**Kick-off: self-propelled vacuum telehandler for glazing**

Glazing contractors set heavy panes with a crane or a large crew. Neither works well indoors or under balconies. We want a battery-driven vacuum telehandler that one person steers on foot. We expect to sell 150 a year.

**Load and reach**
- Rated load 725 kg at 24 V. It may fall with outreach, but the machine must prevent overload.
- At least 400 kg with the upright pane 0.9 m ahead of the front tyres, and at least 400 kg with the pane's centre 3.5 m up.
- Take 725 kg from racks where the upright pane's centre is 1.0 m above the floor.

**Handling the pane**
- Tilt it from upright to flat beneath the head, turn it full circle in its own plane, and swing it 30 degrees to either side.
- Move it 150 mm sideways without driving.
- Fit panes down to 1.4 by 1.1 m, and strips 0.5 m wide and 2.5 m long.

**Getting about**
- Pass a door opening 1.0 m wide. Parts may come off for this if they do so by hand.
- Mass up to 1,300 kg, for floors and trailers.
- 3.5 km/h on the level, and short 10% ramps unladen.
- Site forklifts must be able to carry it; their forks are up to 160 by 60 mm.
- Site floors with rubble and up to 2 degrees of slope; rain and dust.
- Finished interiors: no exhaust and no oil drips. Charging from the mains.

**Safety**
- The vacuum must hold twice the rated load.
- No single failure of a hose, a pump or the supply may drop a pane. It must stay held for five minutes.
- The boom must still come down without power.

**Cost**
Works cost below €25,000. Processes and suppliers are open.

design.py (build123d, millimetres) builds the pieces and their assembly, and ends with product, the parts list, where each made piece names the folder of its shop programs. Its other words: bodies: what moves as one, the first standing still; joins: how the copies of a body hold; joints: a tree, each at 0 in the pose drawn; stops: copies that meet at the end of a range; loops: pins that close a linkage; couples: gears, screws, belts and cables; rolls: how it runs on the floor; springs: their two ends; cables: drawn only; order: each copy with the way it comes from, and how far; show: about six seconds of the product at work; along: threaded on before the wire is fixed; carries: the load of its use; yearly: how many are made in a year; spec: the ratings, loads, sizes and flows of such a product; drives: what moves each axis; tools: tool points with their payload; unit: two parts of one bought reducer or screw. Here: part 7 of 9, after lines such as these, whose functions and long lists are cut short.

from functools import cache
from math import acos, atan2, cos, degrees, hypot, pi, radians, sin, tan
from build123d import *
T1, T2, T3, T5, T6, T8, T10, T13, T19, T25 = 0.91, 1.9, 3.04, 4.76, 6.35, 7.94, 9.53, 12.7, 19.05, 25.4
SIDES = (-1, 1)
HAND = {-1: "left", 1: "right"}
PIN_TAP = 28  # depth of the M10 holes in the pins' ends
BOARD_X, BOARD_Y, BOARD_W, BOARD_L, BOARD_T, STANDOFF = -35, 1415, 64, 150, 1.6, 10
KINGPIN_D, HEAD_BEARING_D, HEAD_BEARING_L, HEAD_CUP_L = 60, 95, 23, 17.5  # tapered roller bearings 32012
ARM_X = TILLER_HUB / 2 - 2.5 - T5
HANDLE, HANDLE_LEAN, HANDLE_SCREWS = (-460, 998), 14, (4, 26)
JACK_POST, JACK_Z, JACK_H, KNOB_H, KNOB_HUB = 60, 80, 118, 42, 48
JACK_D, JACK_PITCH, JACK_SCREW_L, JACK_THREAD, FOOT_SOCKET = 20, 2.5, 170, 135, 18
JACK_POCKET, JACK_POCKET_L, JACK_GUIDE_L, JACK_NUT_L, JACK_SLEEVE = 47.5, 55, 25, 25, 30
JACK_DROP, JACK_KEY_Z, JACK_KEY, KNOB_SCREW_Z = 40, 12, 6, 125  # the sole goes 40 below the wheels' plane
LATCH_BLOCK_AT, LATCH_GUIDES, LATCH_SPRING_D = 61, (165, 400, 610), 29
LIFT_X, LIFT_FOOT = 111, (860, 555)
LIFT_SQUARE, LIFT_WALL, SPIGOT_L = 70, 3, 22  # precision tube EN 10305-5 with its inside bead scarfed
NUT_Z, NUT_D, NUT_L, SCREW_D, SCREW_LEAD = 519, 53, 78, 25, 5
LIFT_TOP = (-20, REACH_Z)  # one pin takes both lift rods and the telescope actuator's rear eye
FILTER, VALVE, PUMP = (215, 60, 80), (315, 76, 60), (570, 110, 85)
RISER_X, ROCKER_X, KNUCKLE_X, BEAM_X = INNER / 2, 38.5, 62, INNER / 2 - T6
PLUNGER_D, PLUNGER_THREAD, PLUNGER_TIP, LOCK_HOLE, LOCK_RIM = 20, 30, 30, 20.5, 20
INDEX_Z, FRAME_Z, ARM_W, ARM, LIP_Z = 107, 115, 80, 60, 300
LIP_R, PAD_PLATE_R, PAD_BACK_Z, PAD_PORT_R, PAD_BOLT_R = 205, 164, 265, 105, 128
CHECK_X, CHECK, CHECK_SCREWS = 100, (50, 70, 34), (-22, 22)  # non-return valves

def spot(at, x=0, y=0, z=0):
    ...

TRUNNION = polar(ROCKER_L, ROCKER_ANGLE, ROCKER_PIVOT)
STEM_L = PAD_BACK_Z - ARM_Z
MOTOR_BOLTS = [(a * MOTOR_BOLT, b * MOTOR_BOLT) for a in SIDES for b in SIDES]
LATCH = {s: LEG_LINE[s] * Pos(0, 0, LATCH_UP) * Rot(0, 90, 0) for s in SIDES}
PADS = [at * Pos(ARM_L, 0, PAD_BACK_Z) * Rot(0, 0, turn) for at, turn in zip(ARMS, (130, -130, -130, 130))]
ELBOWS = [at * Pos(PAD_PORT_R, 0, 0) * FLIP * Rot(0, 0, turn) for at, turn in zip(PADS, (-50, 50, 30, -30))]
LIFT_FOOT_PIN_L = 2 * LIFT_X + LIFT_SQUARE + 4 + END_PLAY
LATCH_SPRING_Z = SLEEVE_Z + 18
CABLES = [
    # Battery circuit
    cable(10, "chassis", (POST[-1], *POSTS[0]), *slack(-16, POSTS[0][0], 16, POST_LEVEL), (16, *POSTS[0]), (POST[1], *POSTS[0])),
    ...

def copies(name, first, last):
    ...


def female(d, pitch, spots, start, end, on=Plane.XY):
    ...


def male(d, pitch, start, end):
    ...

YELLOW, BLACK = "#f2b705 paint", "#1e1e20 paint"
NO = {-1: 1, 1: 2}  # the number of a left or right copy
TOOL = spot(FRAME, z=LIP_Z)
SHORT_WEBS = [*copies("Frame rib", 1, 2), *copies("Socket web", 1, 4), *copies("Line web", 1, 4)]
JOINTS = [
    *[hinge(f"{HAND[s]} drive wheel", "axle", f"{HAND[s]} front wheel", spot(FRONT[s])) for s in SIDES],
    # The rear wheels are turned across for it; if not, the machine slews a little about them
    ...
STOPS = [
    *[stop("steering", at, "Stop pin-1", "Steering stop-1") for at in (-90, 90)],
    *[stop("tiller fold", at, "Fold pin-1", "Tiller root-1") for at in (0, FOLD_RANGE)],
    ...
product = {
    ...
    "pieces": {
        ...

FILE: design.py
        "Spine grommet": {"bought": "rubber cable grommet for 30 hole, 10 plate", "finish": "black rubber", "material": "rubber"},
        "Spine plug": {"bought": "rubber blind grommet for 22 hole, 5 plate", "finish": "black rubber", "material": "rubber"},
        "Button screw M10x16": {"bought": "ISO7380 M10x16", "finish": "zinc steel"},
        "Kingpin bearing inner ring": {"bought": "tapered roller bearing 32012, 60 x 95 x 23", "finish": "steel", "grams": 380, "material": "steel"},
        "Kingpin bearing outer ring": {"bought": "tapered roller bearing 32012, 60 x 95 x 23", "finish": "steel", "grams": 210, "material": "steel"},
        "Kingpin seal": {"bought": "Nilos sealing ring 32012 XAV", "finish": "zinc steel", "grams": 14, "material": "steel"},
        "Kingpin nut": {"bought": "lock nut KMK 12, M60 x 2, for a radial set screw", "finish": "steel", "grams": 200, "threads": female(KINGPIN_D, 2, [(0, 0)], 0, 13) + female(6, 1, [(0, 6.5)], 40, 30, Plane.XZ), "material": "steel"},
        "Set screw": {"bought": "ISO4026 M6x10", "finish": "zinc steel"},
        "Set screw M10x16": {"bought": "ISO4026 M10x16", "finish": "zinc steel"},
        "Wheel bearing inner ring": {"bought": "ball bearing 6208-2RS, 40 x 80 x 18", "finish": "steel", "grams": 148, "material": "steel"},
        "Wheel bearing outer ring": {"bought": "ball bearing 6208-2RS, 40 x 80 x 18", "finish": "steel", "grams": 222, "material": "steel"},
        "Tiller key": {"bought": "parallel key DIN 6885 A 8 x 7 x 36", "finish": "steel", "grams": 15, "material": "steel"},
        "Friction washer": {"bought": "NYLON M12", "finish": "white plastic"},
        "Bolt M12x90": {"bought": "ISO4017 M12x90", "finish": "zinc steel"},
        "Lock nut M12": {"bought": "ISO7040 M12", "finish": "zinc steel"},
        "Fold pin": {"bought": "ISO2338 8x70", "finish": "steel"},
        "Tiller head": {"bought": "tiller head 24 V with two grips, speed control and anti-crush button", "finish": "black plastic", "grams": 1100, "threads": [t for s in SIDES for t in female(8, 1.25, [(0, z) for z in HANDLE_SCREWS], s * ARM_X, s * (ARM_X - 15), Plane.YZ)]},
        "Belly button": {"bought": "tiller head 24 V with two grips, speed control and anti-crush button", "finish": "red plastic", "grams": 30},
        "Speed rocker": {"bought": "tiller head 24 V with two grips, speed control and anti-crush button", "finish": "#19c25a plastic", "grams": 20},
        "Button screw M8x16": {"bought": "ISO7380 M8x16", "finish": "zinc steel"},
        "Key box": {"bought": "travel direction and horn switch box 24 V 5 A", "finish": "black plastic", "grams": 180},
        "Cap screw M5x16": {"bought": "ISO4762 M5x16", "finish": "zinc steel"},
        "Mast bolt": {"bought": "fitted hexagon bolt M20 x 165, 10.9, shank 21 x 140", "finish": "zinc steel", "grams": 515, "threads": male(20, 2.5, -140, -165), "material": "steel"},
        "Washer M20": {"bought": "ISO7089 M20", "finish": "zinc steel"},
        "Nut M20": {"bought": "ISO4032 M20", "finish": "zinc steel"},
        "Panel grommet": {"bought": "rubber cable grommet for 34 hole, 20 plate", "finish": "black rubber", "material": "rubber"},
        "Hose grommet": {"bought": "rubber cable grommet for 24 hole, 10 plate", "finish": "black rubber", "material": "rubber"},
        "Mast grommet": {"bought": "rubber cable grommet for 30 hole, 6 plate", "finish": "black rubber", "material": "rubber"},
        "Clinch nut": {"bought": "CLINCH M4", "finish": "zinc steel"},
        "Cap screw M6x10": {"bought": "ISO4762 M6x10", "finish": "zinc steel"},
        "Stop button": {"bought": "emergency stop button 24 V 6 A, 22 mm, two break contacts", "finish": "red plastic", "grams": 60},
        "Vacuum lamp": {"bought": "LED pilot lamp 24 V 0.5 W, 22 mm", "finish": "#19c25a plastic", "grams": 25},
        "Console grommet": {"bought": "rubber cable grommet for 12 hole, 2 sheet", "finish": "black rubber", "material": "rubber"},
        "Button screw M4x6": {"bought": "ISO7380 M4x6", "finish": "zinc steel"},
        "Battery gauge": {"bought": "battery gauge 24 V, 40 mm", "finish": "white plastic", "grams": 50},
        "Vacuum gauge": {"bought": "panel meter 40 mm, 1 to 10 V, reading 0 to -100 kPa", "finish": "white plastic", "grams": 70},
        "Warning plate": {"bought": "printed aluminium warning plate 90 x 70 x 1, self-adhesive: wipe glass and pads dry before each lift, under cover if it rains, and see every lip drawn flat", "finish": "#f28c00 paint", "grams": 17},
        "Harness plug": {"bought": "harness connector 24 V, 4 poles of 50 A and 30 of 10 A, on its clip", "finish": "#b3202a plastic", "grams": 220},
        "Button screw M6x12": {"bought": "ISO7380 M6x12", "finish": "zinc steel"},
        "Wide washer": {"bought": "washer ISO 7093 M16", "finish": "zinc steel", "grams": 41, "material": "steel"},
        "Ballast stud": {"bought": "ROD M16x220", "finish": "zinc steel"},
        "Panel earth stud": {"bought": "ISO7380 M5x10", "finish": "brass"},
        "Earth lug": {"bought": "earth ring lug M5 with toothed lock washer", "finish": "brass", "grams": 2, "material": "brass"},
        "Nut M5": {"bought": "ISO4032 M5", "finish": "brass"},
        "Charger inlet": {"bought": "mains inlet IEC C14 with fuse and flap, 250 V 10 A", "finish": "black plastic", "grams": 35},
        "Key switch": {"bought": "key switch 24 V 5 A, 22 mm: off, drive power on, and a sprung position for lowering", "finish": "chrome", "grams": 45},
        "Stop foam": {"bought": "self-adhesive EPDM foam strip 9 x 4, 140 long", "finish": "black rubber", "material": "foam"},
        "Rail foam": {"bought": "self-adhesive EPDM foam strip 9 x 3, 140 long", "finish": "black rubber", "material": "foam"},
        "Battery": {"bought": "AGM deep-cycle battery 12 V 130 Ah", "finish": "dark grey plastic", "grams": 37000},
        "Thin nut M8": {"bought": "ISO4035 M8", "finish": "zinc steel"},
        "Bolt M8x30": {"bought": "ISO4017 M8x30", "finish": "zinc steel"},
        "Button screw M6x10": {"bought": "ISO7380 M6x10", "finish": "zinc steel"},
        "Charger": {"bought": "on-board charger 100-240 V to 24 V 20 A, sealed to IP66, with a sealed mains plug", "finish": "aluminium", "grams": 2600},
        "Lift drive": {"bought": "two-channel brushless drive 24 V 2 x 60 A, synchronised, with brake outputs", "finish": "aluminium", "grams": 900},
        "Traction controller": {"bought": "traction controller 24 V 110 A with brake output", "finish": "black plastic", "grams": 700},
        "Actuator driver": {"bought": "three-channel DC motor driver 24 V 3 x 50 A with brake outputs", "finish": "aluminium", "grams": 600},
        "Contactor": {"bought": "main contactor 24 V 200 A, coil 6 W", "finish": "black plastic", "grams": 480},
        "Main fuse": {"bought": "fuse 125 A in its holder", "finish": "red plastic", "grams": 130},
        "Blade fuses": {"bought": "fuse block with minus bar and blade fuses 30 A, 5 A and two of 7.5 A", "finish": "black plastic", "grams": 110},
        "Button screw M5x8": {"bought": "ISO7380 M5x8", "finish": "zinc steel"},
        "Earth stud": {"bought": "ISO7380 M5x8", "finish": "brass"},
        "Standoff": {"bought": "hexagon spacer M3 x 10, male and female", "finish": "brass", "grams": 2, "threads": male(3, 0.5, 0, -3) + female(3, 0.5, [(0, 0)], STANDOFF, STANDOFF - 7), "material": "brass"},
        "Cap screw M3x6": {"bought": "ISO4762 M3x6", "finish": "zinc steel"},
        "Board case": {"bought": "flanged polycarbonate cover 158 x 72 x 45 with gasket and cable glands, IP66", "finish": "grey plastic", "grams": 130},
        "Cap screw M4x8": {"bought": "ISO4762 M4x8", "finish": "zinc steel"},
        "Filter vent": {"bought": "snap-in louvred filter vent for a 92 x 92 cut-out, IP55", "finish": "black plastic", "grams": 70},
        "Bush 30": {"bought": "flanged bronze bush 30 x 36 x 31.5, self-lubricating with graphite plugs", "finish": "bronze", "grams": 92, "material": "bronze"},
        "Bolt M12x80": {"bought": "ISO4017 M12x80", "finish": "zinc steel"},
        "Washer M6": {"bought": "ISO7089 M6", "finish": "zinc steel"},
        "Jack knob": {"bought": "lobed hand knob 115 with its cap, steel hub bored 30 and tapped for a set screw", "finish": "black plastic", "grams": 380, "threads": female(6, 1, [(0, KNOB_SCREW_Z - JACK_H)], -KNOB_HUB / 2, -JACK_SLEEVE / 2, Plane.XZ)},
        "Knob cap": {"bought": "lobed hand knob 115 with its cap, steel hub bored 30 and tapped for a set screw", "finish": "#f2b705 plastic", "grams": 12},
        "Thrust cage": {"bought": "needle thrust bearing AXK 3047 with two washers AS 3047, 30 x 47 x 4", "finish": "steel", "grams": 18, "material": "steel"},
        "Thrust washer": {"bought": "needle thrust bearing AXK 3047 with two washers AS 3047, 30 x 47 x 4", "finish": "steel", "grams": 8, "material": "steel"},
        "Key screw": {"bought": "hexagon set screw with dog point DIN 561 M8 x 25", "finish": "zinc steel", "grams": 13, "threads": male(8, 1.25, 0, -21), "material": "steel"},
        "Washer M8": {"bought": "ISO7089 M8", "finish": "zinc steel"},
        "Boom grommet": {"bought": "rubber cable grommet for 50 hole, 6 wall", "finish": "black rubber", "material": "rubber"},
        "Edge guard": {"bought": "rubber edge trim, 370 long", "finish": "black rubber", "material": "rubber"},
        "Sunk screw": {"bought": "ISO10642 M6x12", "finish": "zinc steel"},
        "Reach case": {"bought": "in-line linear actuator 24 V 25 A, 12 kN, stroke 800, with brake, Hall sensor and end switches", "finish": "aluminium", "grams": 12500},
        "Reach rod": {"bought": "in-line linear actuator 24 V 25 A, 12 kN, stroke 800, with brake, Hall sensor and end switches", "finish": "chrome", "grams": 4200, "material": "steel"},
        "Filter": {"bought": "vacuum line filter with bowl", "finish": "grey plastic", "grams": 160, "threads": female(5, 0.8, [(0, s * (FILTER[1] / 2 - 12)) for s in SIDES], 0, 10)},
        "Valve": {"bought": "solenoid valve 24 V 8 W, apply and blow-off, open to the pump when dead", "finish": "aluminium", "grams": 380, "threads": female(5, 0.8, [(0, s * (VALVE[1] / 2 - 12)) for s in SIDES], 0, 10)},
        "Pump": {"bought": "diaphragm vacuum pump 24 V 60 W, 30 l/min, with check valve", "finish": "aluminium", "grams": 1300, "threads": female(5, 0.8, [(0, s * (PUMP[1] / 2 - 12)) for s in SIDES], 0, 10)},
        "Button screw M5x10": {"bought": "ISO7380 M5x10", "finish": "zinc steel"},
        "Tray grommet": {"bought": "rubber grommet strip for 3 sheet, 265 long", "finish": "black rubber", "material": "rubber"},
        "Relay block": {"bought": "terminal block 24 V, 4 ways of 50 A and 30 of 10 A, with two change-over pump relays 10 A", "finish": "grey plastic", "grams": 200},
        "Terminal block": {"bought": "terminal block 24 V, 4 ways of 50 A and 22 of 10 A", "finish": "grey plastic", "grams": 160},
        "Guard spacer": {"bought": "spacer sleeve 12 x 6.4 x 10", "finish": "zinc steel", "grams": 6, "material": "steel"},
        "Button screw M6x20": {"bought": "ISO7380 M6x20", "finish": "blackened steel"},
        "Signal lamp": {"bought": "red warning lamp and buzzer 24 V 3 W with its own battery, on a swivel foot", "finish": "black plastic", "grams": 350, "threads": female(6, 1, [(-16, 0), (16, 0)], 0, 10)},
        "Lamp grommet": {"bought": "rubber cable grommet for 8 hole, 3 sheet", "finish": "black rubber", "material": "rubber"},
        "Button screw M6x30": {"bought": "ISO7380 M6x30", "finish": "blackened steel"},
        "Nut M6": {"bought": "ISO4032 M6", "finish": "zinc steel"},
        "Receiver": {"bought": "radio receiver 24 V 3 W, 76 m", "finish": "black plastic", "grams": 450},
        "Thrust bearing inner ring": {"bought": "cylindrical roller thrust bearing 81206, 30 x 52 x 16, 64 kN dynamic, 134 kN static", "finish": "steel", "grams": 46, "material": "steel"},
        "Thrust bearing outer ring": {"bought": "cylindrical roller thrust bearing 81206, 30 x 52 x 16, 64 kN dynamic, 134 kN static", "finish": "steel", "grams": 78, "material": "steel"},
        "Steady bearing inner ring": {"bought": "tapered roller bearing 32004, 20 x 42 x 15", "finish": "steel", "grams": 58, "material": "steel"},
        "Steady bearing outer ring": {"bought": "tapered roller bearing 32004, 20 x 42 x 15", "finish": "steel", "grams": 40, "material": "steel"},
        "Roller screw": {"bought": "planetary roller screw 25 x 5 with safety nut, 68 kN dynamic, 110 kN static", "finish": "steel", "grams": 2000, "threads": male(20, 1, 2, 16), "material": "steel"},
        "Roller nut": {"bought": "planetary roller screw 25 x 5 with safety nut, 68 kN dynamic, 110 kN static", "finish": "steel", "grams": 850, "material": "steel"},
        "Screw nut": {"bought": "self-locking nut GUK 20 x 1, with nylon insert", "finish": "steel", "grams": 30, "threads": female(20, 1, [(0, 0)], 0, 9.6), "material": "steel"},
        "Lift motor": {"bought": "brushless gear motor 24 V 700 W 3500 rpm, planetary gearbox 35:1, Hall sensors, holding brake with hand release and centrifugal lowering brake", "finish": "aluminium", "grams": 3900, "threads": female(5, 0.8, MOTOR_BOLTS, 0, -14)},
        "Lift motor shaft": {"bought": "brushless gear motor 24 V 700 W 3500 rpm, planetary gearbox 35:1, Hall sensors, holding brake with hand release and centrifugal lowering brake", "finish": "steel", "grams": 110, "material": "steel"},
        "Cap screw M5x100": {"bought": "ISO4762 M5x100", "finish": "zinc steel"},
        "Cap screw M5x20": {"bought": "ISO4762 M5x20", "finish": "zinc steel"},
        "Cap screw M5x30": {"bought": "ISO4762 M5x30", "finish": "zinc steel"},
        "Button screw M8x12": {"bought": "ISO7380 M8x12", "finish": "blackened steel"},
        "Carrier dowel": {"bought": "ISO2338 8x14", "finish": "steel"},
        "Eye dowel": {"bought": "ISO2338 10x45", "finish": "steel"},
        "Gland bush": {"bought": "bronze guide bush 45 x 50 x 40, self-lubricating with graphite plugs", "finish": "bronze", "grams": 130, "material": "bronze"},
        "Wiper": {"bought": "rod wiper 45 x 55 x 7, NBR in a steel case", "finish": "black rubber", "grams": 14, "material": "rubber NBR"},
        "Motor grommet": {"bought": "rubber cable grommet for 32 hole, 3 wall", "finish": "black rubber", "material": "rubber"},
        "Grease plug": {"bought": "rubber blind grommet for 22 hole, 3 wall", "finish": "black rubber", "material": "rubber"},
        "Release plug": {"bought": "rubber blind grommet for 22 hole, 3 wall", "finish": "black rubber", "material": "rubber"},
        "Limit switch": {"bought": "inductive limit switch M12, 24 V, range 4 mm on all metals, normally closed", "finish": "steel", "grams": 25, "threads": male(12, 1, 0, -LIFT_WALL)},
        "Eye bush": {"bought": "bronze bush 40 x 46 x 46, self-lubricating with graphite plugs", "finish": "bronze", "grams": 160, "material": "bronze"},
        "Load pin": {"bought": "load measuring pin 40, 200 kN, two-channel, 24 V with CAN amplifier", "finish": "stainless steel", "grams": 3200, "threads": female(10, 1.5, [(0, 0)], -LIFT_FOOT_PIN_L / 2, PIN_TAP - LIFT_FOOT_PIN_L / 2), "material": "steel"},
        "Bush 25": {"bought": "flanged bronze bush 25 x 30 x 21.5, self-lubricating with graphite plugs", "finish": "bronze", "grams": 45, "material": "bronze"},
        "Bush 20": {"bought": "wrapped PTFE-lined bush 20 x 23 x 9.5", "finish": "bronze", "grams": 7, "material": "bronze"},
        "Knuckle grommet": {"bought": "rubber cable grommet for 36 hole, 10 plate", "finish": "black rubber", "material": "rubber"},
        "Yaw switch": {"bought": "inductive safety switch M12, 24 V, range 4 mm, normally open, with a T-plug", "finish": "steel", "grams": 30, "threads": male(12, 1, 0, -T10)},
        "Tilt case": {"bought": "trunnion linear actuator 24 V 40 A, 40 kN, stroke 610, rod 40, with brake, Hall sensor and end switches", "finish": BLACK, "grams": 13000, "threads": [t for s in SIDES for t in female(16, 2, [(0, 0)], s * (ROCKER_X - 5.5), s * (ROCKER_X - 22.5), Plane.YZ)]},
        "Tilt rod": {"bought": "trunnion linear actuator 24 V 40 A, 40 kN, stroke 610, rod 40, with brake, Hall sensor and end switches", "finish": "chrome", "grams": 6500, "material": "steel"},
        "Trunnion screw": {"bought": "trunnion pin 20 x 27, M16, 12.9, sold with the tilt actuator", "finish": "zinc steel", "grams": 130, "threads": male(16, 2, -27, -43), "material": "steel"},
        "Plunger body": {"bought": "spring index plunger M30 x 1.5, hardened pin 20, spring 25 to 55 N", "finish": "blackened steel", "grams": 160, "threads": male(PLUNGER_THREAD, 1.5, 0, -19), "material": "steel"},
        "Plunger pin": {"bought": "spring index plunger M30 x 1.5, hardened pin 20, spring 25 to 55 N", "finish": "blackened steel", "grams": 200, "material": "steel"},
        "Yaw stop": {"bought": "ISO2338 16x30", "finish": "steel"},
        "Needle bearing": {"bought": "drawn cup needle roller bearing HK 3026, 30 x 37 x 26", "finish": "steel", "grams": 61, "material": "steel"},
        "Grease nipple": {"bought": "grease nipple DIN 71412 A M6", "finish": "zinc steel", "grams": 3, "threads": male(6, 1, 0, -5.5), "material": "steel"},
        "Spindle bearing inner ring": {"bought": "tapered roller bearing 32010, 50 x 80 x 20", "finish": "steel", "grams": 152, "material": "steel"},
        "Spindle bearing outer ring": {"bought": "tapered roller bearing 32010, 50 x 80 x 20", "finish": "steel", "grams": 228, "material": "steel"},
        "Spindle seal": {"bought": "Nilos sealing ring 32010 XAV", "finish": "zinc steel", "grams": 10, "material": "steel"},
        "Spindle nut": {"bought": "lock nut KMK 10, M50 x 1.5, for a radial set screw", "finish": "steel", "grams": 170, "threads": female(50, 1.5, [(0, 0)], 0, 13) + female(6, 1, [(0, 6.5)], 35, 25, Plane.XZ), "material": "steel"},
        "Union core": {"bought": "two-passage rotary union for vacuum with a six-way slip ring 24 V 2 A, M24 x 1.5", "finish": "steel", "grams": 180, "threads": male(24, 1.5, 0, -12), "material": "steel"},
        "Union ring": {"bought": "two-passage rotary union for vacuum with a six-way slip ring 24 V 2 A, M24 x 1.5", "finish": "aluminium", "grams": 170},
        "Cap screw M5x40": {"bought": "ISO4762 M5x40", "finish": "zinc steel"},
        "Tank": {"bought": "vacuum reserve tank 0.6 l with foot and hose couplings", "finish": "aluminium", "grams": 420},
        "Manifold": {"bought": "vacuum manifold with self-sealing hose couplings", "finish": "black plastic", "grams": 380},
        "Check valve": {"bought": "vacuum non-return valve with two outlets and a gauge port, opened by the blow-off pressure", "finish": "aluminium", "grams": 240, "threads": female(10, 1, [(0, CHECK[2] / 2)], CHECK[0] / 2, CHECK[0] / 2 - 9, Plane.YZ)},
        "Vacuum sensor": {"bought": "vacuum sensor 24 V, 0 to -100 kPa as 1 to 10 V, M10 x 1, IP67", "finish": "stainless steel", "grams": 45, "threads": male(10, 1, 0, -7)},
        "Pad gauge": {"bought": "dial vacuum gauge 50 mm, 0 to -100 kPa, on an M6 stud", "finish": "white plastic", "grams": 90, "threads": male(6, 1, 0, -6)},
        "Parking plug": {"bought": "blind parking plug M5 for an 8 mm hose coupling", "finish": "chrome", "grams": 22, "threads": male(5, 0.8, 0, -4), "material": "brass"},
        "Wing nut": {"bought": "wing nut DIN 315 M12", "finish": "zinc steel", "grams": 55, "threads": female(12, 1.75, [(0, 0)], 0, 14), "material": "steel"},
        "Wing screw": {"bought": "wing screw DIN 316 M10 x 20, with a locking patch", "finish": "zinc steel", "grams": 48, "threads": male(10, 1.5, 0, -20), "material": "steel"},
        "Elbow": {"bought": "push-in elbow M12 x 1.5 for 8 mm hose, with a vacuum non-return valve opened by the blow-off pressure", "finish": "chrome", "grams": 60, "threads": male(12, 1.5, 0, -8), "material": "brass"},
        "Detent pin": {"bought": "ball detent pin 8 x 20 with pull ring", "finish": "stainless steel", "grams": 18, "material": "steel"},
    },
    "bodies": {
        "axle": [
            "Shift rod-1", "Guide bar-1", "Guide bar-2", "Transaxle-1", "Carriage plate-1", "Carriage plate-2", *copies("Bolt M12x35", 1, 8), "Bolt M12x40-1",
            *copies("Large pin cap", 1, 4), *copies("Button screw M10x20", 1, 4),
        ],
        "chassis": [
            "Tub floor-1", "Fork pocket-1", "Fork pocket-2", "Tub rail-1", "Tub rail-2", *copies("Bolt spacer", 1, 4), "Guide tube-1", "Guide tube-2",
            *copies("Battery stop", 1, 4), "Tub wall-1", *copies("Tub web", 1, 4), "Tub side-1", "Tub side-2", "Tub roof-1", "Tub roof-2", *copies("Weld nut", 1, 4),
            "Lower lug-1", "Lower lug-2", "Upper lug-1", "Upper lug-2", "Shelf-1", "Housing rear-1", "Housing front-1", *copies("Bush 40", 1, 6), "Shelf grommet-1",
            "Isolator-1", *copies("Plate grommet", 1, 7), "Shift case-1", "Cap screw M8x16-1", "Cap screw M8x16-2", "Large pin cap-11", "Wing screw-1",
            "Button screw M10x20-10", "Wing screw-2", "Button screw M10x20-12", "Button screw M10x20-16", "Rail shim-1", "Rail shim-2", "Spine belly-1",
            "Spine tail-1", "Head tube-1", "Steering stop-1", "Spine side-1", "Spine side-2", "Ballast tie-1", "Ballast tie-2", "Lift boss-1", "Spine top-1",
            "Spine back-1", *copies("Bolt M16x160", 1, 4), *copies("Nut M16", 1, 8), "Spine grommet-1", "Spine grommet-2", "Hitch-1", "Hitch bar-1", "Hitch cap-1",
            *copies("Button screw M10x16", 1, 4), "Kingpin bearing outer ring-1", "Kingpin bearing outer ring-2", *copies("Small pin cap", 2, 5), "Mast rear-1",
            "Mast side-1", "Mast side-2", *copies("Mast spacer", 1, 4), "Pivot boss-1", "Mast front-1", "Mast band-1", "Mast shim-1", "Mast shim-2",
            *copies("Mast bolt", 1, 4), *copies("Nut M20", 1, 4), "Panel grommet-1", "Hose grommet-1", "Mast grommet-1", "Console wrap-1",
            *copies("Clinch nut", 1, 4), "Console back-1", "Left console side-1", "Right console side-1", "Cap screw M6x10-1", "Cap screw M6x10-2", "Stop button-1",
            "Vacuum lamp-1", "Console grommet-1", "Console panel-1", *copies("Button screw M4x6", 1, 8), "Battery gauge-1", "Vacuum gauge-1", "Vacuum gauge-2",
            "Harness plug-1", *copies("Button screw M6x12", 1, 14), *copies("Ballast frame", 1, 4), *copies("Ballast plate", 1, 8), "Left deck cheek-1",
            "Deck cover-1", "Deck cover-2", "Remote peg-1", "Right deck cheek-1", *copies("Wide washer", 1, 4),
            "Service panel-1", "Panel earth stud-1", "Earth lug-1", "Earth lug-2", "Nut M5-1", "Charger inlet-1", "Key switch-1", *copies("Stop foam", 1, 4),
            "Rail foam-1", "Rail foam-2", "Battery-1", "Battery-2", "Battery clamp-1", "Battery clamp-2", *copies("Thin nut M8", 1, 4), *copies("Bolt M8x30", 1, 4),
            "Battery cover-1", "Battery cover-2", *copies("Button screw M6x10", 1, 8), "Charger-1", "Lift drive-1", "Traction controller-1", "Actuator driver-1",
            "Contactor-1", "Main fuse-1", "Blade fuses-1", *copies("Button screw M5x8", 1, 18), "Earth stud-1", *copies("Standoff", 1, 6), "Control board-1",
            *copies("Cap screw M3x6", 1, 6), "Housing cover-1", "Leg pin-1", "Leg pin-2", "Mast doubler-1", "Mast doubler-2", *copies("Washer M20", 1, 4),
            *copies("Ballast stud", 1, 4), "Load pin-1", "Set screw M10x16-3", "Spine plug-1", "Lug grommet-1", "Lug grommet-2", "Leg switch-1", "Leg switch-2",
            *copies("Cap screw M4x20", 1, 4), "Inclinometer-1", "Cap screw M5x10-1", "Cap screw M5x10-2", "Board case-1", *copies("Cap screw M4x8", 1, 2),
            "Filter vent-1", "Filter vent-2", "Warning plate-1",
        ],
        "left front wheel": [
            "Half shaft-1", "Large pin cap-5", "Button screw M10x20-5", "Hub key-1", "Front hub-1", "Hub flange-1", *copies("Wheel stud", 1, 5), "Rim-1", "Tyre-1",
            *copies("Wheel nut", 1, 5),
        ],
        "right front wheel": [
            "Half shaft-2", "Large pin cap-6", "Button screw M10x20-6", "Hub key-2", "Front hub-2", "Hub flange-2", *copies("Wheel stud", 6, 10), "Rim-2", "Tyre-2",
            *copies("Wheel nut", 6, 10),
        ],
        "steering": [
            "Large pin cap-7", "Large pin cap-8", *copies("Button screw M10x20", 7, 9), "Kingpin bearing inner ring-1", "Kingpin bearing inner ring-2",
            "Steering column-1", "Rear axle-1", "Column cap-1", "Kingpin-1", "Stop pin-1", "Kingpin nut-1", "Set screw-1", *copies("Wheel bearing inner ring", 1, 4),
            "Hub spacer-1", "Hub spacer-2", "Tiller key-1", "Tiller hub-1", "Tiller root-1", "Tiller root-2", "Tiller web-1", "Small pin cap-1", "Friction washer-1",
            "Friction washer-2", "Bolt M12x90-1", "Lock nut M12-1", "Kingpin seal-1", "Kingpin seal-2", "Kingpin collar-1",
        ],
        "left rear wheel": [
            "Hub flange-3", *copies("Wheel stud", 11, 15), "Rim-3", "Tyre-3", *copies("Wheel nut", 11, 15), "Rear hub-1", "Wheel bearing outer ring-1",
            "Wheel bearing outer ring-2",
        ],
        "right rear wheel": [
            "Hub flange-4", *copies("Wheel stud", 16, 20), "Rim-4", "Tyre-4", *copies("Wheel nut", 16, 20), "Rear hub-2", "Wheel bearing outer ring-3",
            "Wheel bearing outer ring-4",
        ],
        "tiller": [
            "Tiller skin-1", "Tiller arm-1", "Tiller arm-2", "Fold spacer-1", "Fold pin-1", "Tiller head-1", "Belly button-1", "Speed rocker-1",
            *copies("Button screw M8x16", 1, 4), "Key box-1", "Cap screw M5x16-1", "Cap screw M5x16-2",
        ],
        "left leg": [
            "Lock nut M12-2", "Lock nut M12-3", "Leg tube-1", "Leg end-1", "Leg boss-1", "Grease nipple-1", "Leg cheek-1", "Leg cheek-2", "Cheek spacer-1", "Jack post-1",
            "Latch block-1", *copies("Latch guide", 1, 3), "Bush 30-1", "Bush 30-2", "Bolt M12x80-1", "Bolt M12x80-2", "Bumper-1", "Washer M6-1", "Washer M6-2", "Latch spring-1",
            "Button screw M6x12-15", "Button screw M6x12-16", "Thrust washer-1", "Jack guide-1", "Washer M8-1", "Key screw-1",
        ],
        "left latch": ["Set screw-2", "Latch sleeve-1", "Latch rod-1"],
        "left knob": ["Jack nut-1", "Thrust cage-1", "Jack knob-1", "Knob cap-1", "Set screw-3"],
        "left foot": ["Jack screw-1", "Foot-1", "Button screw M10x20-11"],
        "right leg": [
            "Lock nut M12-4", "Lock nut M12-5", "Leg tube-2", "Leg end-2", "Leg boss-2", "Grease nipple-2", "Leg cheek-3", "Leg cheek-4", "Cheek spacer-2", "Jack post-2",
            "Latch block-2", *copies("Latch guide", 4, 6), "Bush 30-3", "Bush 30-4", "Bolt M12x80-3", "Bolt M12x80-4", "Bumper-2", "Washer M6-3", "Washer M6-4", "Latch spring-2",
            "Button screw M6x12-17", "Button screw M6x12-18", "Thrust washer-2", "Jack guide-2", "Washer M8-2", "Key screw-2",
        ],
        "right latch": ["Set screw-4", "Latch sleeve-2", "Latch rod-2"],
        "right knob": ["Jack nut-2", "Thrust cage-2", "Jack knob-2", "Knob cap-2", "Set screw-5"],
        "right foot": ["Jack screw-2", "Foot-2", "Button screw M10x20-13"],
        "boom": [
            "Large pin cap-9", "Large pin cap-10", "Large pin cap-12", "Large pin cap-13", "Button screw M10x20-14", "Button screw M10x20-15",
            "Button screw M10x20-17", "Button screw M10x20-18", "Cap screw M5x16-3", "Cap screw M5x16-4", "Mast band-2", *copies("Button screw M6x12", 19, 23),
            *copies("Button screw M6x10", 9, 19), *copies("Button screw M5x8", 19, 26), *copies("Button screw M5x8", 29, 33), "Washer M6-5", "Washer M6-6",
            "Outer boom-1", "Actuator hood-1", "Boom doubler-1", "Boom doubler-2", "Boom grommet-1", *copies("Mouth pad", 1, 4), "Reach case-1", "Tray floor-1",
            "Tray side-1", "Tray side-2", "Tray end-1", "Tray end-2", "Filter-1", "Filter-2", "Valve-1", "Valve-2", "Pump-1", "Pump-2",
            *copies("Button screw M5x10", 1, 12), "Tray grommet-1", "Relay block-1", "Terminal block-2", "Heel back-1", "Heel cheek-1", "Heel cheek-2",
            "Heel box wrap-1", "Heel box side-1", "Heel box side-2", "Signal lamp-1", "Lamp grommet-1", "Hose drum-1", "Button screw M6x30-1", "Nut M6-1",
            "Receiver-1", "Pivot pin-1", "Lift top pin-1", "Lift top boss-1", "Lift top boss-2", *copies("Pad shim", 5, 8), "Set screw M10x16-1",
            "Set screw M10x16-2", *copies("Button screw M4x6", 9, 12), "Pivot flag-1", "Button screw M6x20-4", "Tray shim-1", "Tray shim-2", "Heel shim-1",
            "Heel shim-2",
        ],
        "inner boom": [
            "Button screw M10x20-19", "Button screw M10x20-20", "Button screw M10x20-25", "Button screw M10x20-26", "Small pin cap-6", "Small pin cap-7",
            "Small pin cap-12", "Small pin cap-13", "Button screw M5x8-27", "Button screw M5x8-28", "Bush 30-5", "Bush 30-6", "Inner boom-1", "Riser-1", "Riser-2",
            "Riser doubler-1", "Riser doubler-2", "Wrist boss-1", "Beam floor-1", "Beam side-1", "Beam side-2", *copies("Rear pad", 1, 4),
            *copies("Sunk screw", 1, 8), "Reach rod-1", "Terminal block-1", *copies("Guard spacer", 1, 3), "Side guard-1", *copies("Button screw M6x20", 1, 3),
            "Rocker pin-1", "Anchor pin-1", "Edge guard-1", *copies("Pad shim", 1, 4),
        ],
        "left lift case": [
            "Bush 40-7", "Bush 40-8", "Thrust block-1", "Thrust bearing outer ring-1", "Lift motor-1",
            *copies("Cap screw M5x100", 1, 4), "Motor tube-1", "Lift foot-1", "Screw tube-1", "Gland-1", "Gland bush-1", "Wiper-1", "Motor grommet-1",
            "Limit switch-1", "Limit switch-2", "Steady bearing outer ring-1", *copies("Button screw M8x12", 1, 24), "Grease plug-1", "Release plug-1",
        ],
        "left lift screw": [
            "Thrust bearing inner ring-1", "Roller screw-1", "Screw nut-1", "Lift motor shaft-1", "Steady bearing inner ring-1",
        ],
        "left lift rod": [
            "Roller nut-1", "Nut carrier-1", "Push tube-1", "Rod eye-1", "Eye bush-1", "Nut plate-1", "Carrier shoe-1", "Carrier shoe-2", *copies("Cap screw M5x30", 1, 4),
            *copies("Cap screw M5x20", 1, 4),
            "Carrier dowel-1", "Carrier dowel-2", "Eye dowel-1",
        ],
        "right lift case": [
            "Bush 40-9", "Bush 40-10", "Thrust block-2", "Thrust bearing outer ring-2", "Lift motor-2",
            *copies("Cap screw M5x100", 5, 8), "Motor tube-2", "Lift foot-2", "Screw tube-2", "Gland-2", "Gland bush-2", "Wiper-2", "Motor grommet-2",
            "Limit switch-3", "Limit switch-4", "Steady bearing outer ring-2", *copies("Button screw M8x12", 25, 48), "Grease plug-2", "Release plug-2",
        ],
        "right lift screw": [
            "Thrust bearing inner ring-2", "Roller screw-2", "Screw nut-2", "Lift motor shaft-2", "Steady bearing inner ring-2",
        ],
        "right lift rod": [
            "Roller nut-2", "Nut carrier-2", "Push tube-2", "Rod eye-2", "Eye bush-2", "Nut plate-2", "Carrier shoe-3", "Carrier shoe-4", *copies("Cap screw M5x30", 5, 8),
            *copies("Cap screw M5x20", 5, 8),
            "Carrier dowel-3", "Carrier dowel-4", "Eye dowel-2",
        ],
        "rocker": [
            "Rocker bridge-1", "Rocker-1", "Rocker-2", "Rocker boss-1", "Rocker boss-2", "Bush 25-1", "Bush 25-2", "Bush 20-1", "Bush 20-2",
        ],
        "knuckle": [
            *copies("Button screw M10x20", 21, 24), "Button screw M10x20-27", "Button screw M10x20-28", *copies("Small pin cap", 8, 11), "Small pin cap-14",
            "Small pin cap-15", "Knuckle web-1", "Yaw sector-1", "Knuckle roof-1", "Knuckle cheek-1", "Knuckle cheek-2", "Knuckle grommet-1", "Wrist pin-1",
            "Crank pin-1", "Yaw pin-1", "Thrust washer-3", "Thrust washer-4", "Yaw shim-1", "Yaw shim-2", "Yaw switch-1",
        ],
        "link": ["Bush 25-3", "Bush 25-4", "Bush 20-3", "Bush 20-4", "Link boss-1", "Link-1", "Link-2"],
        "tilt case": ["Tilt case-1", "Trunnion screw-1", "Trunnion screw-2"],
        "tilt rod": ["Tilt rod-1"],
        "yoke": [
            "Set screw-6", "Yaw boss-1", "Yoke floor-1", "Yoke roof-1", "Yoke face-1", "Spindle-1", "Plunger body-1", "Plunger body-2", "Yaw stop-1",
            "Spindle bearing inner ring-1", "Spindle bearing inner ring-2", "Spindle nut-1", "Union core-1", "Needle bearing-1", "Needle bearing-2", "Thrust cage-3",
            "Thrust cage-4", "Grease nipple-3", "Spindle seal-1", "Spindle seal-2",
        ],
        "rotation lock": ["Plunger pin-1"],
        "yaw lock": ["Plunger pin-2"],
        "pad frame": [
            *copies("Bolt M12x90", 2, 9), *copies("Cap screw M5x16", 5, 16), "Frame hub-1", "Frame plate-1", "Frame plate-2", "Index disc-1", "Frame web-1",
            "Frame web-2", "Spindle bearing outer ring-1", "Spindle bearing outer ring-2", "Union ring-1", "Cap screw M5x40-1", "Tank-1", "Tank-2", "Manifold-1",
            "Manifold-2", *copies("Pad arm", 1, 4), *copies("Arm cap", 1, 4), *copies("Wing nut", 1, 8), *copies("Pad spring", 1, 4), "Check valve-1",
            "Check valve-2", "Parking plug-1", "Parking plug-2", *SHORT_WEBS, "Vacuum sensor-1", "Vacuum sensor-2", "Pad gauge-1", "Pad gauge-2",
        ],
        "pad 1": [
            *copies("Cap screw M8x16", 3, 5), "Pad plate-1", "Pad rubber-1", "Elbow-1", "Pad mount-1", "Pad stem-1", "Washer M20-5", "Detent pin-1",
        ],
        "pad 2": [
            *copies("Cap screw M8x16", 6, 8), "Pad plate-2", "Pad rubber-2", "Elbow-2", "Pad mount-2", "Pad stem-2", "Washer M20-6", "Detent pin-2",
        ],
        "pad 3": [
            *copies("Cap screw M8x16", 9, 11), "Pad plate-3", "Pad rubber-3", "Elbow-3", "Pad mount-3", "Pad stem-3", "Washer M20-7", "Detent pin-3",
        ],
        "pad 4": [
            *copies("Cap screw M8x16", 12, 14), "Pad plate-4", "Pad rubber-4", "Elbow-4", "Pad mount-4", "Pad stem-4", "Washer M20-8", "Detent pin-4",
        ],
    },
    "joins": [
        # MAG fillet welds
        ["Fork pocket-1", "Tub floor-1", "weld"], ["Fork pocket-2", "Tub floor-1", "weld"], ["Tub rail-1", "Tub floor-1", "weld"],
        ["Tub rail-2", "Tub floor-1", "weld"], ["Bolt spacer-1", "Tub rail-1", "weld"], ["Bolt spacer-1", "Tub rail-2", "weld"],
        ["Bolt spacer-2", "Tub rail-1", "weld"], ["Bolt spacer-2", "Tub rail-2", "weld"], ["Bolt spacer-3", "Tub rail-1", "weld"],
        ["Bolt spacer-3", "Tub rail-2", "weld"], ["Bolt spacer-4", "Tub rail-1", "weld"], ["Bolt spacer-4", "Tub rail-2", "weld"],
        ["Guide tube-1", "Tub rail-1", "weld"], ["Guide tube-1", "Tub rail-2", "weld"], ["Guide tube-2", "Tub rail-1", "weld"],
        ["Guide tube-2", "Tub rail-2", "weld"], ["Battery stop-1", "Tub floor-1", "weld"], ["Battery stop-2", "Tub floor-1", "weld"],
        ["Battery stop-3", "Tub floor-1", "weld"], ["Battery stop-4", "Tub floor-1", "weld"], ["Tub wall-1", "Tub floor-1", "weld"],
        ["Tub wall-1", "Tub rail-1", "weld"], ["Tub wall-1", "Tub rail-2", "weld"], ["Tub web-1", "Tub floor-1", "weld"], ["Tub web-1", "Tub rail-1", "weld"],
        ["Tub web-2", "Tub floor-1", "weld"], ["Tub web-2", "Tub rail-1", "weld"], ["Tub web-3", "Tub floor-1", "weld"], ["Tub web-3", "Tub rail-2", "weld"],
        ["Tub web-4", "Tub floor-1", "weld"], ["Tub web-4", "Tub rail-2", "weld"], ["Tub side-1", "Tub floor-1", "weld"], ["Tub side-1", "Tub wall-1", "weld"],
        ["Tub side-2", "Tub floor-1", "weld"], ["Tub side-2", "Tub wall-1", "weld"], ["Tub roof-1", "Tub wall-1", "weld"], ["Tub roof-1", "Tub web-1", "weld"],
        ["Tub roof-1", "Tub web-2", "weld"], ["Tub roof-1", "Tub side-1", "weld"], ["Weld nut-1", "Tub roof-1", "weld"], ["Weld nut-2", "Tub roof-1", "weld"],
        ["Tub roof-2", "Tub wall-1", "weld"], ["Tub roof-2", "Tub web-3", "weld"], ["Tub roof-2", "Tub web-4", "weld"], ["Tub roof-2", "Tub side-2", "weld"],
        ["Weld nut-3", "Tub roof-2", "weld"], ["Weld nut-4", "Tub roof-2", "weld"], ["Lower lug-1", "Tub side-1", "weld"],
        ["Lower lug-2", "Tub side-2", "weld"], ["Upper lug-1", "Tub roof-1", "weld"], ["Upper lug-2", "Tub roof-2", "weld"], ["Shelf-1", "Tub rail-1", "weld"],
        ["Shelf-1", "Tub rail-2", "weld"], ["Housing rear-1", "Shelf-1", "weld"], ["Housing front-1", "Shelf-1", "weld"],
        ["Hub flange-1", "Front hub-1", "weld"], ["Hub flange-2", "Front hub-2", "weld"], ["Spine tail-1", "Spine belly-1", "weld"],
        ["Head tube-1", "Spine belly-1", "weld"], ["Steering stop-1", "Head tube-1", "weld"], ["Spine side-1", "Spine belly-1", "weld"],
        ["Spine side-1", "Spine tail-1", "weld"], ["Spine side-2", "Spine belly-1", "weld"], ["Spine side-2", "Spine tail-1", "weld"],
        ["Ballast tie-1", "Spine side-1", "weld"], ["Ballast tie-1", "Spine side-2", "weld"], ["Ballast tie-2", "Spine side-1", "weld"],
        ["Ballast tie-2", "Spine side-2", "weld"], ["Lift boss-1", "Spine side-1", "weld"], ["Lift boss-1", "Spine side-2", "weld"],
        ["Spine top-1", "Head tube-1", "weld"], ["Spine top-1", "Spine side-1", "weld"], ["Spine top-1", "Spine side-2", "weld"],
        ["Spine back-1", "Spine side-1", "weld"], ["Spine back-1", "Spine side-2", "weld"], ["Hitch bar-1", "Hitch-1", "weld"],
        ["Hitch cap-1", "Hitch-1", "weld"], ["Rear axle-1", "Steering column-1", "weld"], ["Column cap-1", "Steering column-1", "weld"],
        ["Kingpin-1", "Column cap-1", "weld"], ["Stop pin-1", "Column cap-1", "weld"], ["Hub flange-3", "Rear hub-1", "weld"],
        ["Hub flange-4", "Rear hub-2", "weld"], ["Tiller root-1", "Tiller hub-1", "weld"], ["Tiller root-2", "Tiller hub-1", "weld"],
        ["Tiller web-1", "Tiller root-1", "weld"], ["Tiller web-1", "Tiller root-2", "weld"], ["Tiller arm-1", "Tiller skin-1", "weld"],
        ["Tiller arm-2", "Tiller skin-1", "weld"], ["Fold spacer-1", "Tiller arm-1", "weld"], ["Fold spacer-1", "Tiller arm-2", "weld"],
        ["Mast side-1", "Mast rear-1", "weld"], ["Mast side-2", "Mast rear-1", "weld"], ["Mast spacer-1", "Mast side-1", "weld"],
        ["Mast spacer-1", "Mast side-2", "weld"], ["Mast spacer-2", "Mast side-1", "weld"], ["Mast spacer-2", "Mast side-2", "weld"],
        ["Mast spacer-3", "Mast side-1", "weld"], ["Mast spacer-3", "Mast side-2", "weld"], ["Mast spacer-4", "Mast side-1", "weld"],
        ["Mast spacer-4", "Mast side-2", "weld"], ["Pivot boss-1", "Mast side-1", "weld"], ["Pivot boss-1", "Mast side-2", "weld"],
        ["Mast front-1", "Mast side-1", "weld"], ["Mast front-1", "Mast side-2", "weld"], ["Mast band-1", "Mast rear-1", "weld"],
        ["Console back-1", "Console wrap-1", "weld"], ["Left console side-1", "Console wrap-1", "weld"], ["Left console side-1", "Console back-1", "weld"],
        ["Right console side-1", "Console wrap-1", "weld"], ["Right console side-1", "Console back-1", "weld"], ["Deck cover-1", "Left deck cheek-1", "weld"],
        ["Remote peg-1", "Deck cover-1", "weld"], ["Deck cover-2", "Right deck cheek-1", "weld"], ["Leg boss-1", "Leg tube-1", "weld"],
        ["Leg cheek-1", "Leg tube-1", "weld"], ["Leg cheek-1", "Leg boss-1", "weld"], ["Leg cheek-2", "Leg tube-1", "weld"],
        ["Leg cheek-2", "Leg boss-1", "weld"], ["Cheek spacer-1", "Leg cheek-1", "weld"], ["Cheek spacer-1", "Leg cheek-2", "weld"],
        ["Leg end-1", "Leg tube-1", "weld"], ["Jack post-1", "Leg end-1", "weld"], ["Latch guide-1", "Leg tube-1", "weld"], ["Latch guide-2", "Leg tube-1", "weld"],
        ["Latch guide-3", "Leg end-1", "weld"], ["Latch block-1", "Leg tube-1", "weld"], ["Leg boss-2", "Leg tube-2", "weld"],
        ["Leg cheek-3", "Leg tube-2", "weld"], ["Leg cheek-3", "Leg boss-2", "weld"], ["Leg cheek-4", "Leg tube-2", "weld"],
        ["Leg cheek-4", "Leg boss-2", "weld"], ["Cheek spacer-2", "Leg cheek-3", "weld"], ["Cheek spacer-2", "Leg cheek-4", "weld"],
        ["Leg end-2", "Leg tube-2", "weld"], ["Jack post-2", "Leg end-2", "weld"], ["Latch guide-5", "Leg tube-2", "weld"], ["Latch guide-6", "Leg end-2", "weld"],
        ["Latch guide-4", "Leg tube-2", "weld"], ["Latch block-2", "Leg tube-2", "weld"], ["Actuator hood-1", "Outer boom-1", "weld"],
        ["Boom doubler-1", "Outer boom-1", "weld"], ["Boom doubler-2", "Outer boom-1", "weld"], ["Riser-1", "Inner boom-1", "weld"],
        ["Riser-2", "Inner boom-1", "weld"], ["Riser doubler-1", "Riser-1", "weld"], ["Riser doubler-2", "Riser-2", "weld"],
        ["Wrist boss-1", "Riser-1", "weld"], ["Wrist boss-1", "Riser-2", "weld"], ["Beam side-1", "Beam floor-1", "weld"],
        ["Beam side-2", "Beam floor-1", "weld"], ["Tray side-1", "Tray floor-1", "weld"], ["Tray side-2", "Tray floor-1", "weld"],
        ["Tray end-1", "Tray floor-1", "weld"], ["Tray end-1", "Tray side-1", "weld"], ["Tray end-1", "Tray side-2", "weld"],
        ["Tray end-2", "Tray floor-1", "weld"], ["Tray end-2", "Tray side-1", "weld"], ["Tray end-2", "Tray side-2", "weld"],
        ["Heel cheek-1", "Heel back-1", "weld"], ["Heel cheek-2", "Heel back-1", "weld"], ["Mast band-2", "Heel back-1", "weld"],
        ["Heel box wrap-1", "Heel back-1", "weld"], ["Heel box side-1", "Heel back-1", "weld"], ["Heel box side-1", "Heel box wrap-1", "weld"],
        ["Heel box side-2", "Heel back-1", "weld"], ["Heel box side-2", "Heel box wrap-1", "weld"], ["Rocker-1", "Rocker bridge-1", "weld"],
        ["Rocker-2", "Rocker bridge-1", "weld"], ["Rocker boss-1", "Rocker-1", "weld"], ["Rocker boss-2", "Rocker-2", "weld"],
        ["Yaw sector-1", "Knuckle web-1", "weld"], ["Knuckle roof-1", "Knuckle web-1", "weld"], ["Knuckle cheek-1", "Knuckle web-1", "weld"],
        ["Knuckle cheek-1", "Yaw sector-1", "weld"], ["Knuckle cheek-1", "Knuckle roof-1", "weld"], ["Knuckle cheek-2", "Knuckle web-1", "weld"],
        ["Knuckle cheek-2", "Yaw sector-1", "weld"], ["Knuckle cheek-2", "Knuckle roof-1", "weld"], ["Link-1", "Link boss-1", "weld"],
        ["Link-2", "Link boss-1", "weld"], ["Yoke floor-1", "Yaw boss-1", "weld"], ["Yoke roof-1", "Yaw boss-1", "weld"],
        ["Yoke face-1", "Yoke floor-1", "weld"], ["Yoke face-1", "Yoke roof-1", "weld"], ["Spindle-1", "Yoke face-1", "weld"],
        ["Frame plate-1", "Frame hub-1", "weld"], ["Index disc-1", "Frame hub-1", "weld"], ["Index disc-1", "Frame plate-1", "weld"],
        ["Frame web-1", "Frame plate-1", "weld"], ["Frame web-2", "Frame plate-1", "weld"], ["Frame plate-2", "Frame hub-1", "weld"],
        ["Frame plate-2", "Frame web-1", "weld"], ["Frame plate-2", "Frame web-2", "weld"], ["Arm cap-1", "Pad arm-1", "weld"],
        ["Arm cap-2", "Pad arm-2", "weld"], ["Arm cap-3", "Pad arm-3", "weld"], ["Arm cap-4", "Pad arm-4", "weld"], ["Pad stem-1", "Pad mount-1", "weld"],
        ["Pad stem-2", "Pad mount-2", "weld"], ["Pad stem-3", "Pad mount-3", "weld"], ["Pad stem-4", "Pad mount-4", "weld"],
        ["Beam side-1", "Riser-1", "weld"], ["Beam side-2", "Riser-2", "weld"], ["Mast doubler-1", "Mast side-1", "weld"], ["Mast doubler-2", "Mast side-2", "weld"],
        ["Lift top boss-1", "Actuator hood-1", "weld"], ["Lift top boss-1", "Boom doubler-1", "weld"], ["Lift top boss-2", "Actuator hood-1", "weld"],
        ["Lift top boss-2", "Boom doubler-2", "weld"],
        *[[web, plate, "weld"] for web in SHORT_WEBS for plate in copies("Frame plate", 1, 2)],
        *[[rib, web, "weld"] for rib in copies("Frame rib", 1, 2) for web in copies("Frame web", 1, 2)],
        # Bushes, bearing rings, dowels, clinch nuts and the lift rods' parts. Seats in weldments are turned to size here, and honed after welding
        ["Bush 40-1", "Guide tube-1", "press"], ["Bush 40-2", "Guide tube-2", "press"], ["Bush 40-3", "Guide tube-1", "press"],
        ["Bush 40-4", "Guide tube-2", "press"], ["Kingpin bearing outer ring-1", "Head tube-1", "press"],
        ["Kingpin bearing outer ring-2", "Head tube-1", "press"], ["Wheel bearing outer ring-1", "Rear hub-1", "press"],
        ["Wheel bearing outer ring-2", "Rear hub-1", "press"], ["Wheel bearing outer ring-3", "Rear hub-2", "press"],
        ["Wheel bearing outer ring-4", "Rear hub-2", "press"], ["Fold pin-1", "Tiller arm-1", "press"], ["Fold pin-1", "Tiller arm-2", "press"],
        ["Bush 40-5", "Pivot boss-1", "press"], ["Bush 40-6", "Pivot boss-1", "press"], ["Clinch nut-1", "Console wrap-1", "press"],
        ["Clinch nut-2", "Console wrap-1", "press"], ["Clinch nut-3", "Console wrap-1", "press"], ["Clinch nut-4", "Console wrap-1", "press"],
        ["Bush 30-1", "Leg boss-1", "press"], ["Bush 30-2", "Leg boss-1", "press"], ["Bush 30-3", "Leg boss-2", "press"], ["Bush 30-4", "Leg boss-2", "press"],
        ["Bush 30-5", "Wrist boss-1", "press"], ["Bush 30-6", "Wrist boss-1", "press"], ["Thrust bearing outer ring-1", "Thrust block-1", "press"],
        ["Nut carrier-1", "Roller nut-1", "press"], ["Push tube-1", "Nut carrier-1", "press"], ["Bush 40-7", "Lift foot-1", "press"],
        ["Bush 40-8", "Lift foot-1", "press"], ["Gland bush-1", "Gland-1", "press"], ["Wiper-1", "Gland-1", "press"], ["Rod eye-1", "Push tube-1", "press"],
        ["Eye bush-1", "Rod eye-1", "press"], ["Thrust bearing outer ring-2", "Thrust block-2", "press"], ["Nut carrier-2", "Roller nut-2", "press"],
        ["Push tube-2", "Nut carrier-2", "press"], ["Bush 40-9", "Lift foot-2", "press"], ["Bush 40-10", "Lift foot-2", "press"],
        ["Gland bush-2", "Gland-2", "press"], ["Wiper-2", "Gland-2", "press"], ["Rod eye-2", "Push tube-2", "press"], ["Eye bush-2", "Rod eye-2", "press"],
        ["Bush 25-1", "Rocker boss-1", "press"], ["Bush 25-2", "Rocker boss-2", "press"], ["Bush 20-1", "Rocker-1", "press"],
        ["Bush 20-2", "Rocker-2", "press"], ["Bush 25-3", "Link boss-1", "press"], ["Bush 25-4", "Link boss-1", "press"], ["Bush 20-3", "Link-1", "press"],
        ["Bush 20-4", "Link-2", "press"], ["Needle bearing-1", "Yaw boss-1", "press"], ["Needle bearing-2", "Yaw boss-1", "press"], ["Yaw stop-1", "Yoke floor-1", "press"],
        ["Spindle bearing outer ring-1", "Frame hub-1", "press"], ["Spindle bearing outer ring-2", "Frame hub-1", "press"],
        ["Steady bearing outer ring-1", "Thrust block-1", "press"], ["Steady bearing outer ring-2", "Thrust block-2", "press"],
        ["Carrier dowel-1", "Nut carrier-1", "press"], ["Carrier dowel-2", "Nut carrier-1", "press"], ["Carrier dowel-3", "Nut carrier-2", "press"],
        ["Carrier dowel-4", "Nut carrier-2", "press"], ["Eye dowel-1", "Rod eye-1", "press"], ["Eye dowel-2", "Rod eye-2", "press"],
        # The detent pins' sprung balls
        ["Detent pin-1", "Pad stem-1", "snap"], ["Detent pin-2", "Pad stem-2", "snap"], ["Detent pin-3", "Pad stem-3", "snap"], ["Detent pin-4", "Pad stem-4", "snap"],
        ["Isolator-1", "Housing rear-1", "snap"], ["Stop button-1", "Right console side-1", "snap"], ["Vacuum lamp-1", "Console wrap-1", "snap"],
        ["Battery gauge-1", "Console panel-1", "snap"], ["Vacuum gauge-1", "Console panel-1", "snap"], ["Vacuum gauge-2", "Console panel-1", "snap"],
        ["Charger inlet-1", "Service panel-1", "snap"], ["Key switch-1", "Service panel-1", "snap"], ["Filter vent-1", "Housing front-1", "snap"],
        ["Filter vent-2", "Housing front-1", "snap"],
        # Rubber bonded to primed metal
        ["Pad rubber-1", "Pad plate-1", "glue"], ["Pad rubber-2", "Pad plate-2", "glue"], ["Pad rubber-3", "Pad plate-3", "glue"],
        ["Pad rubber-4", "Pad plate-4", "glue"], ["Edge guard-1", "Inner boom-1", "glue"],
        # Self-adhesive plate and strips
        ["Warning plate-1", "Mast rear-1", "glue"],
        ["Stop foam-1", "Battery stop-1", "glue"], ["Stop foam-2", "Battery stop-2", "glue"], ["Stop foam-3", "Battery stop-3", "glue"],
        ["Stop foam-4", "Battery stop-4", "glue"], ["Rail foam-1", "Tub rail-1", "glue"], ["Rail foam-2", "Tub rail-2", "glue"],
    ],

    "joints": JOINTS,
    "stops": STOPS,
    "loops": [
        *[{"between": [f"{HAND[s]} lift rod", "boom"], "at": [s * LIFT_X, *LIFT_TOP], "axis": [1, 0, 0]} for s in SIDES],
        {"between": ["tilt case", "rocker"], "at": [0, *TRUNNION], "axis": [1, 0, 0]},
        {"between": ["link", "tilt case"], "at": [0, *TRUNNION], "axis": [1, 0, 0]},
    ],
    "couples": [
        *[{"follows": f"{HAND[s]} lift screw", "drive": f"{HAND[s]} lift stroke", "ratio": -360 / SCREW_LEAD, "between": [f"Roller screw-{NO[s]}", f"Roller nut-{NO[s]}"], "unit": True} for s in SIDES],
        *[{"follows": f"{HAND[s]} foot", "drive": f"{HAND[s]} jack", "ratio": -JACK_PITCH / 360, "between": [f"Jack screw-{NO[s]}", f"Jack nut-{NO[s]}"]} for s in SIDES],
    ],
    "springs": [
        *[{"copy": f"Latch spring-{NO[s]}", "from": [f"{HAND[s]} latch", spot(LATCH[s], z=LATCH_SPRING_Z)], "to": [f"{HAND[s]} leg", spot(LATCH[s], z=LATCH_GUIDES[0])]} for s in SIDES],
        *[{"copy": f"Pad spring-{k + 1}", "from": ["pad frame", spot(at, z=ARM - STEM_L)], "to": [f"pad {k + 1}", spot(at, z=-T8)]} for k, at in enumerate(PADS)],
    ],
    "rolls": {"along": [0, 1, 0], "wheels": [["left drive wheel", "Tyre-1"], ["right drive wheel", "Tyre-2"], ["left rear wheel", "Tyre-3"], ["right rear wheel", "Tyre-4"]]},
    # Lift: 1.91 N m x 35 x 0.9 on a 5 mm lead at 0.85 gives 64 kN a side. The rating is that of both motors together, and the left one is named.
    #   It holds from -13 to 29 degrees, where the load's moment is greatest, and falls with the lever beyond.
    #   Boom at -24, 0 and 58 degrees: levers of 216, 256 and 176 mm give 27.6, 32.8 and 22.5 kN m; the chart asks 21, 23 and 14.
    # Tilt: 40 kN. Tilt of -125, -90, -60, 0 and 20 degrees: levers of 46, 96, 155, 269 and 285 mm. It is rated at -90, square to the boom;
    #   beyond that the rated pane hangs near the wrist and asks 1.6 of the 1.8 kN m that are left at the end.
    "drives": [
        *[{"joint": f"{HAND[s]} drive wheel", "by": ["Transaxle-1", f"Half shaft-{NO[s]}"], "rated": 140, "peak": 350, "speed": 220, "brake": True} for s in SIDES],
        {"joint": "side-shift", "by": ["Shift case-1", "Shift rod-1"], "rated": 6000, "peak": 7500, "speed": 10, "brake": True},
        {"joint": "lift", "by": ["Lift motor-1", "Lift motor shaft-1"], "rated": 31000, "peak": 35500, "speed": 1.9, "brake": True},
        {"joint": "telescope", "by": ["Reach case-1", "Reach rod-1"], "rated": 12000, "peak": 15000, "speed": 25, "brake": True},
        {"joint": "tilt", "by": ["Tilt case-1", "Tilt rod-1"], "rated": 3800, "peak": 4500, "speed": 3, "brake": True},
    ],
    "tools": [{"on": "Frame hub-1", "at": TOOL, "payload_kg": 725}],
    # Load chart, by the telescope's stroke: 725 kg to 100 mm, 590 kg to 350 mm, 455 kg to 600 mm as drawn.
    # The last 200 mm take 380 kg at every angle, as a raised pane may have to come down without power. The front axle is the tipping line, with a margin of 1.25.
    "carries": [{"on": copies("Pad plate", 1, 4), "newtons": 4460}],
    "spec": {
        "grams": 1143000,
        "volts": 24,
        "flows": [{"of": "air", "bar": 0.75, "in": spot(at, PAD_PORT_R, 0, T10 + 3), "out": spot(elbow, 19, 0, 17), "bore": 5} for at, elbow in zip(PADS, ELBOWS)],
    },
    "cables": CABLES,
    # Screws without a lock nut go in with medium threadlocker, and bearings and pins with grease
    "order": [
        # Tub
        {"put": ["Tub floor-1"]},
        {"put": ["Fork pocket-1", "Fork pocket-2"], "from": [0, 0, -1], "travel": 10},
        {"put": ["Tub rail-1", "Tub rail-2"], "from": [0, 0, 1], "travel": 10},
        {"put": copies("Bolt spacer", 1, 4), "from": [0, 0, 1], "travel": 55},
        {"put": ["Guide tube-1", "Guide tube-2"], "from": [1, 0, 0], "travel": 195},
        {"put": copies("Battery stop", 1, 4), "from": [0, 0, 1], "travel": 10},
        {"put": ["Tub wall-1"], "from": [0, -1, 0], "travel": 20},
        {"put": ["Tub web-1", "Tub web-2"], "from": [-1, 0, 0], "travel": 195},
        {"put": ["Tub web-3", "Tub web-4"], "from": [1, 0, 0], "travel": 195},
        {"put": ["Tub side-1"], "from": [-1, 0, 0], "travel": 20},
        {"put": ["Tub side-2"], "from": [1, 0, 0], "travel": 20},
        {"group": "left tub roof", "steps": [
            {"put": ["Tub roof-1"]},
            {"put": ["Weld nut-1", "Weld nut-2"], "from": [0, 0, -1], "travel": 10},
        ]},
        {"put": ["@left tub roof"], "from": [0, 0, 1], "travel": 75},
        {"group": "right tub roof", "steps": [
            {"put": ["Tub roof-2"]},
            {"put": ["Weld nut-3", "Weld nut-4"], "from": [0, 0, -1], "travel": 10},
        ]},
        {"put": ["@right tub roof"], "from": [0, 0, 1], "travel": 75},
        {"put": ["Lower lug-1"], "from": [-1, 0, 0], "travel": 10},
        {"put": ["Lower lug-2"], "from": [1, 0, 0], "travel": 10},
        {"put": ["Upper lug-1", "Upper lug-2"], "from": [0, 0, 1], "travel": 10},
        {"put": ["Shelf-1"], "from": [0, 0, 1], "travel": 105},
        {"put": ["Housing rear-1"], "from": [0, 0, 1], "travel": 10},
        {"put": ["Housing front-1"], "from": [0, 0, 1], "travel": 10},
        {"put": ["Bush 40-1", "Bush 40-2"], "from": [-1, 0, 0], "travel": 40},
        {"put": ["Bush 40-3", "Bush 40-4"], "from": [1, 0, 0], "travel": 40},
        {"put": ["Shelf grommet-1"], "from": [0, 0, 1], "travel": 15},
        {"put": ["Isolator-1"], "from": [0, -1, 0], "travel": 45},
        {"put": ["Plate grommet-1"], "path": [[20, 0, 0], [0, 60, 0], [0, 0, 300]]},
        {"put": ["Plate grommet-2"], "path": [[20, 0, 0], [0, -20, 0], [0, 0, 300]]},
        {"put": ["Plate grommet-3"], "path": [[-20, 0, 0], [0, 60, 0], [0, 0, 300]]},
        {"put": ["Plate grommet-4"], "path": [[-20, 0, 0], [0, -20, 0], [0, 0, 300]]},
        {"put": ["Plate grommet-5"], "from": [-1, 0, 0], "travel": 20},
        {"put": ["Plate grommet-6"], "path": [[20, 0, 0], [0, 30, 0], [0, 0, 300]]},
        {"put": ["Plate grommet-7"], "path": [[-20, 0, 0], [0, 30, 0], [0, 0, 300]]},
        {"put": ["Lug grommet-1", "Lug grommet-2"], "from": [0, 0, 1], "travel": 25},
        {"put": ["Inclinometer-1"], "from": [0, 0, 1], "travel": 10},
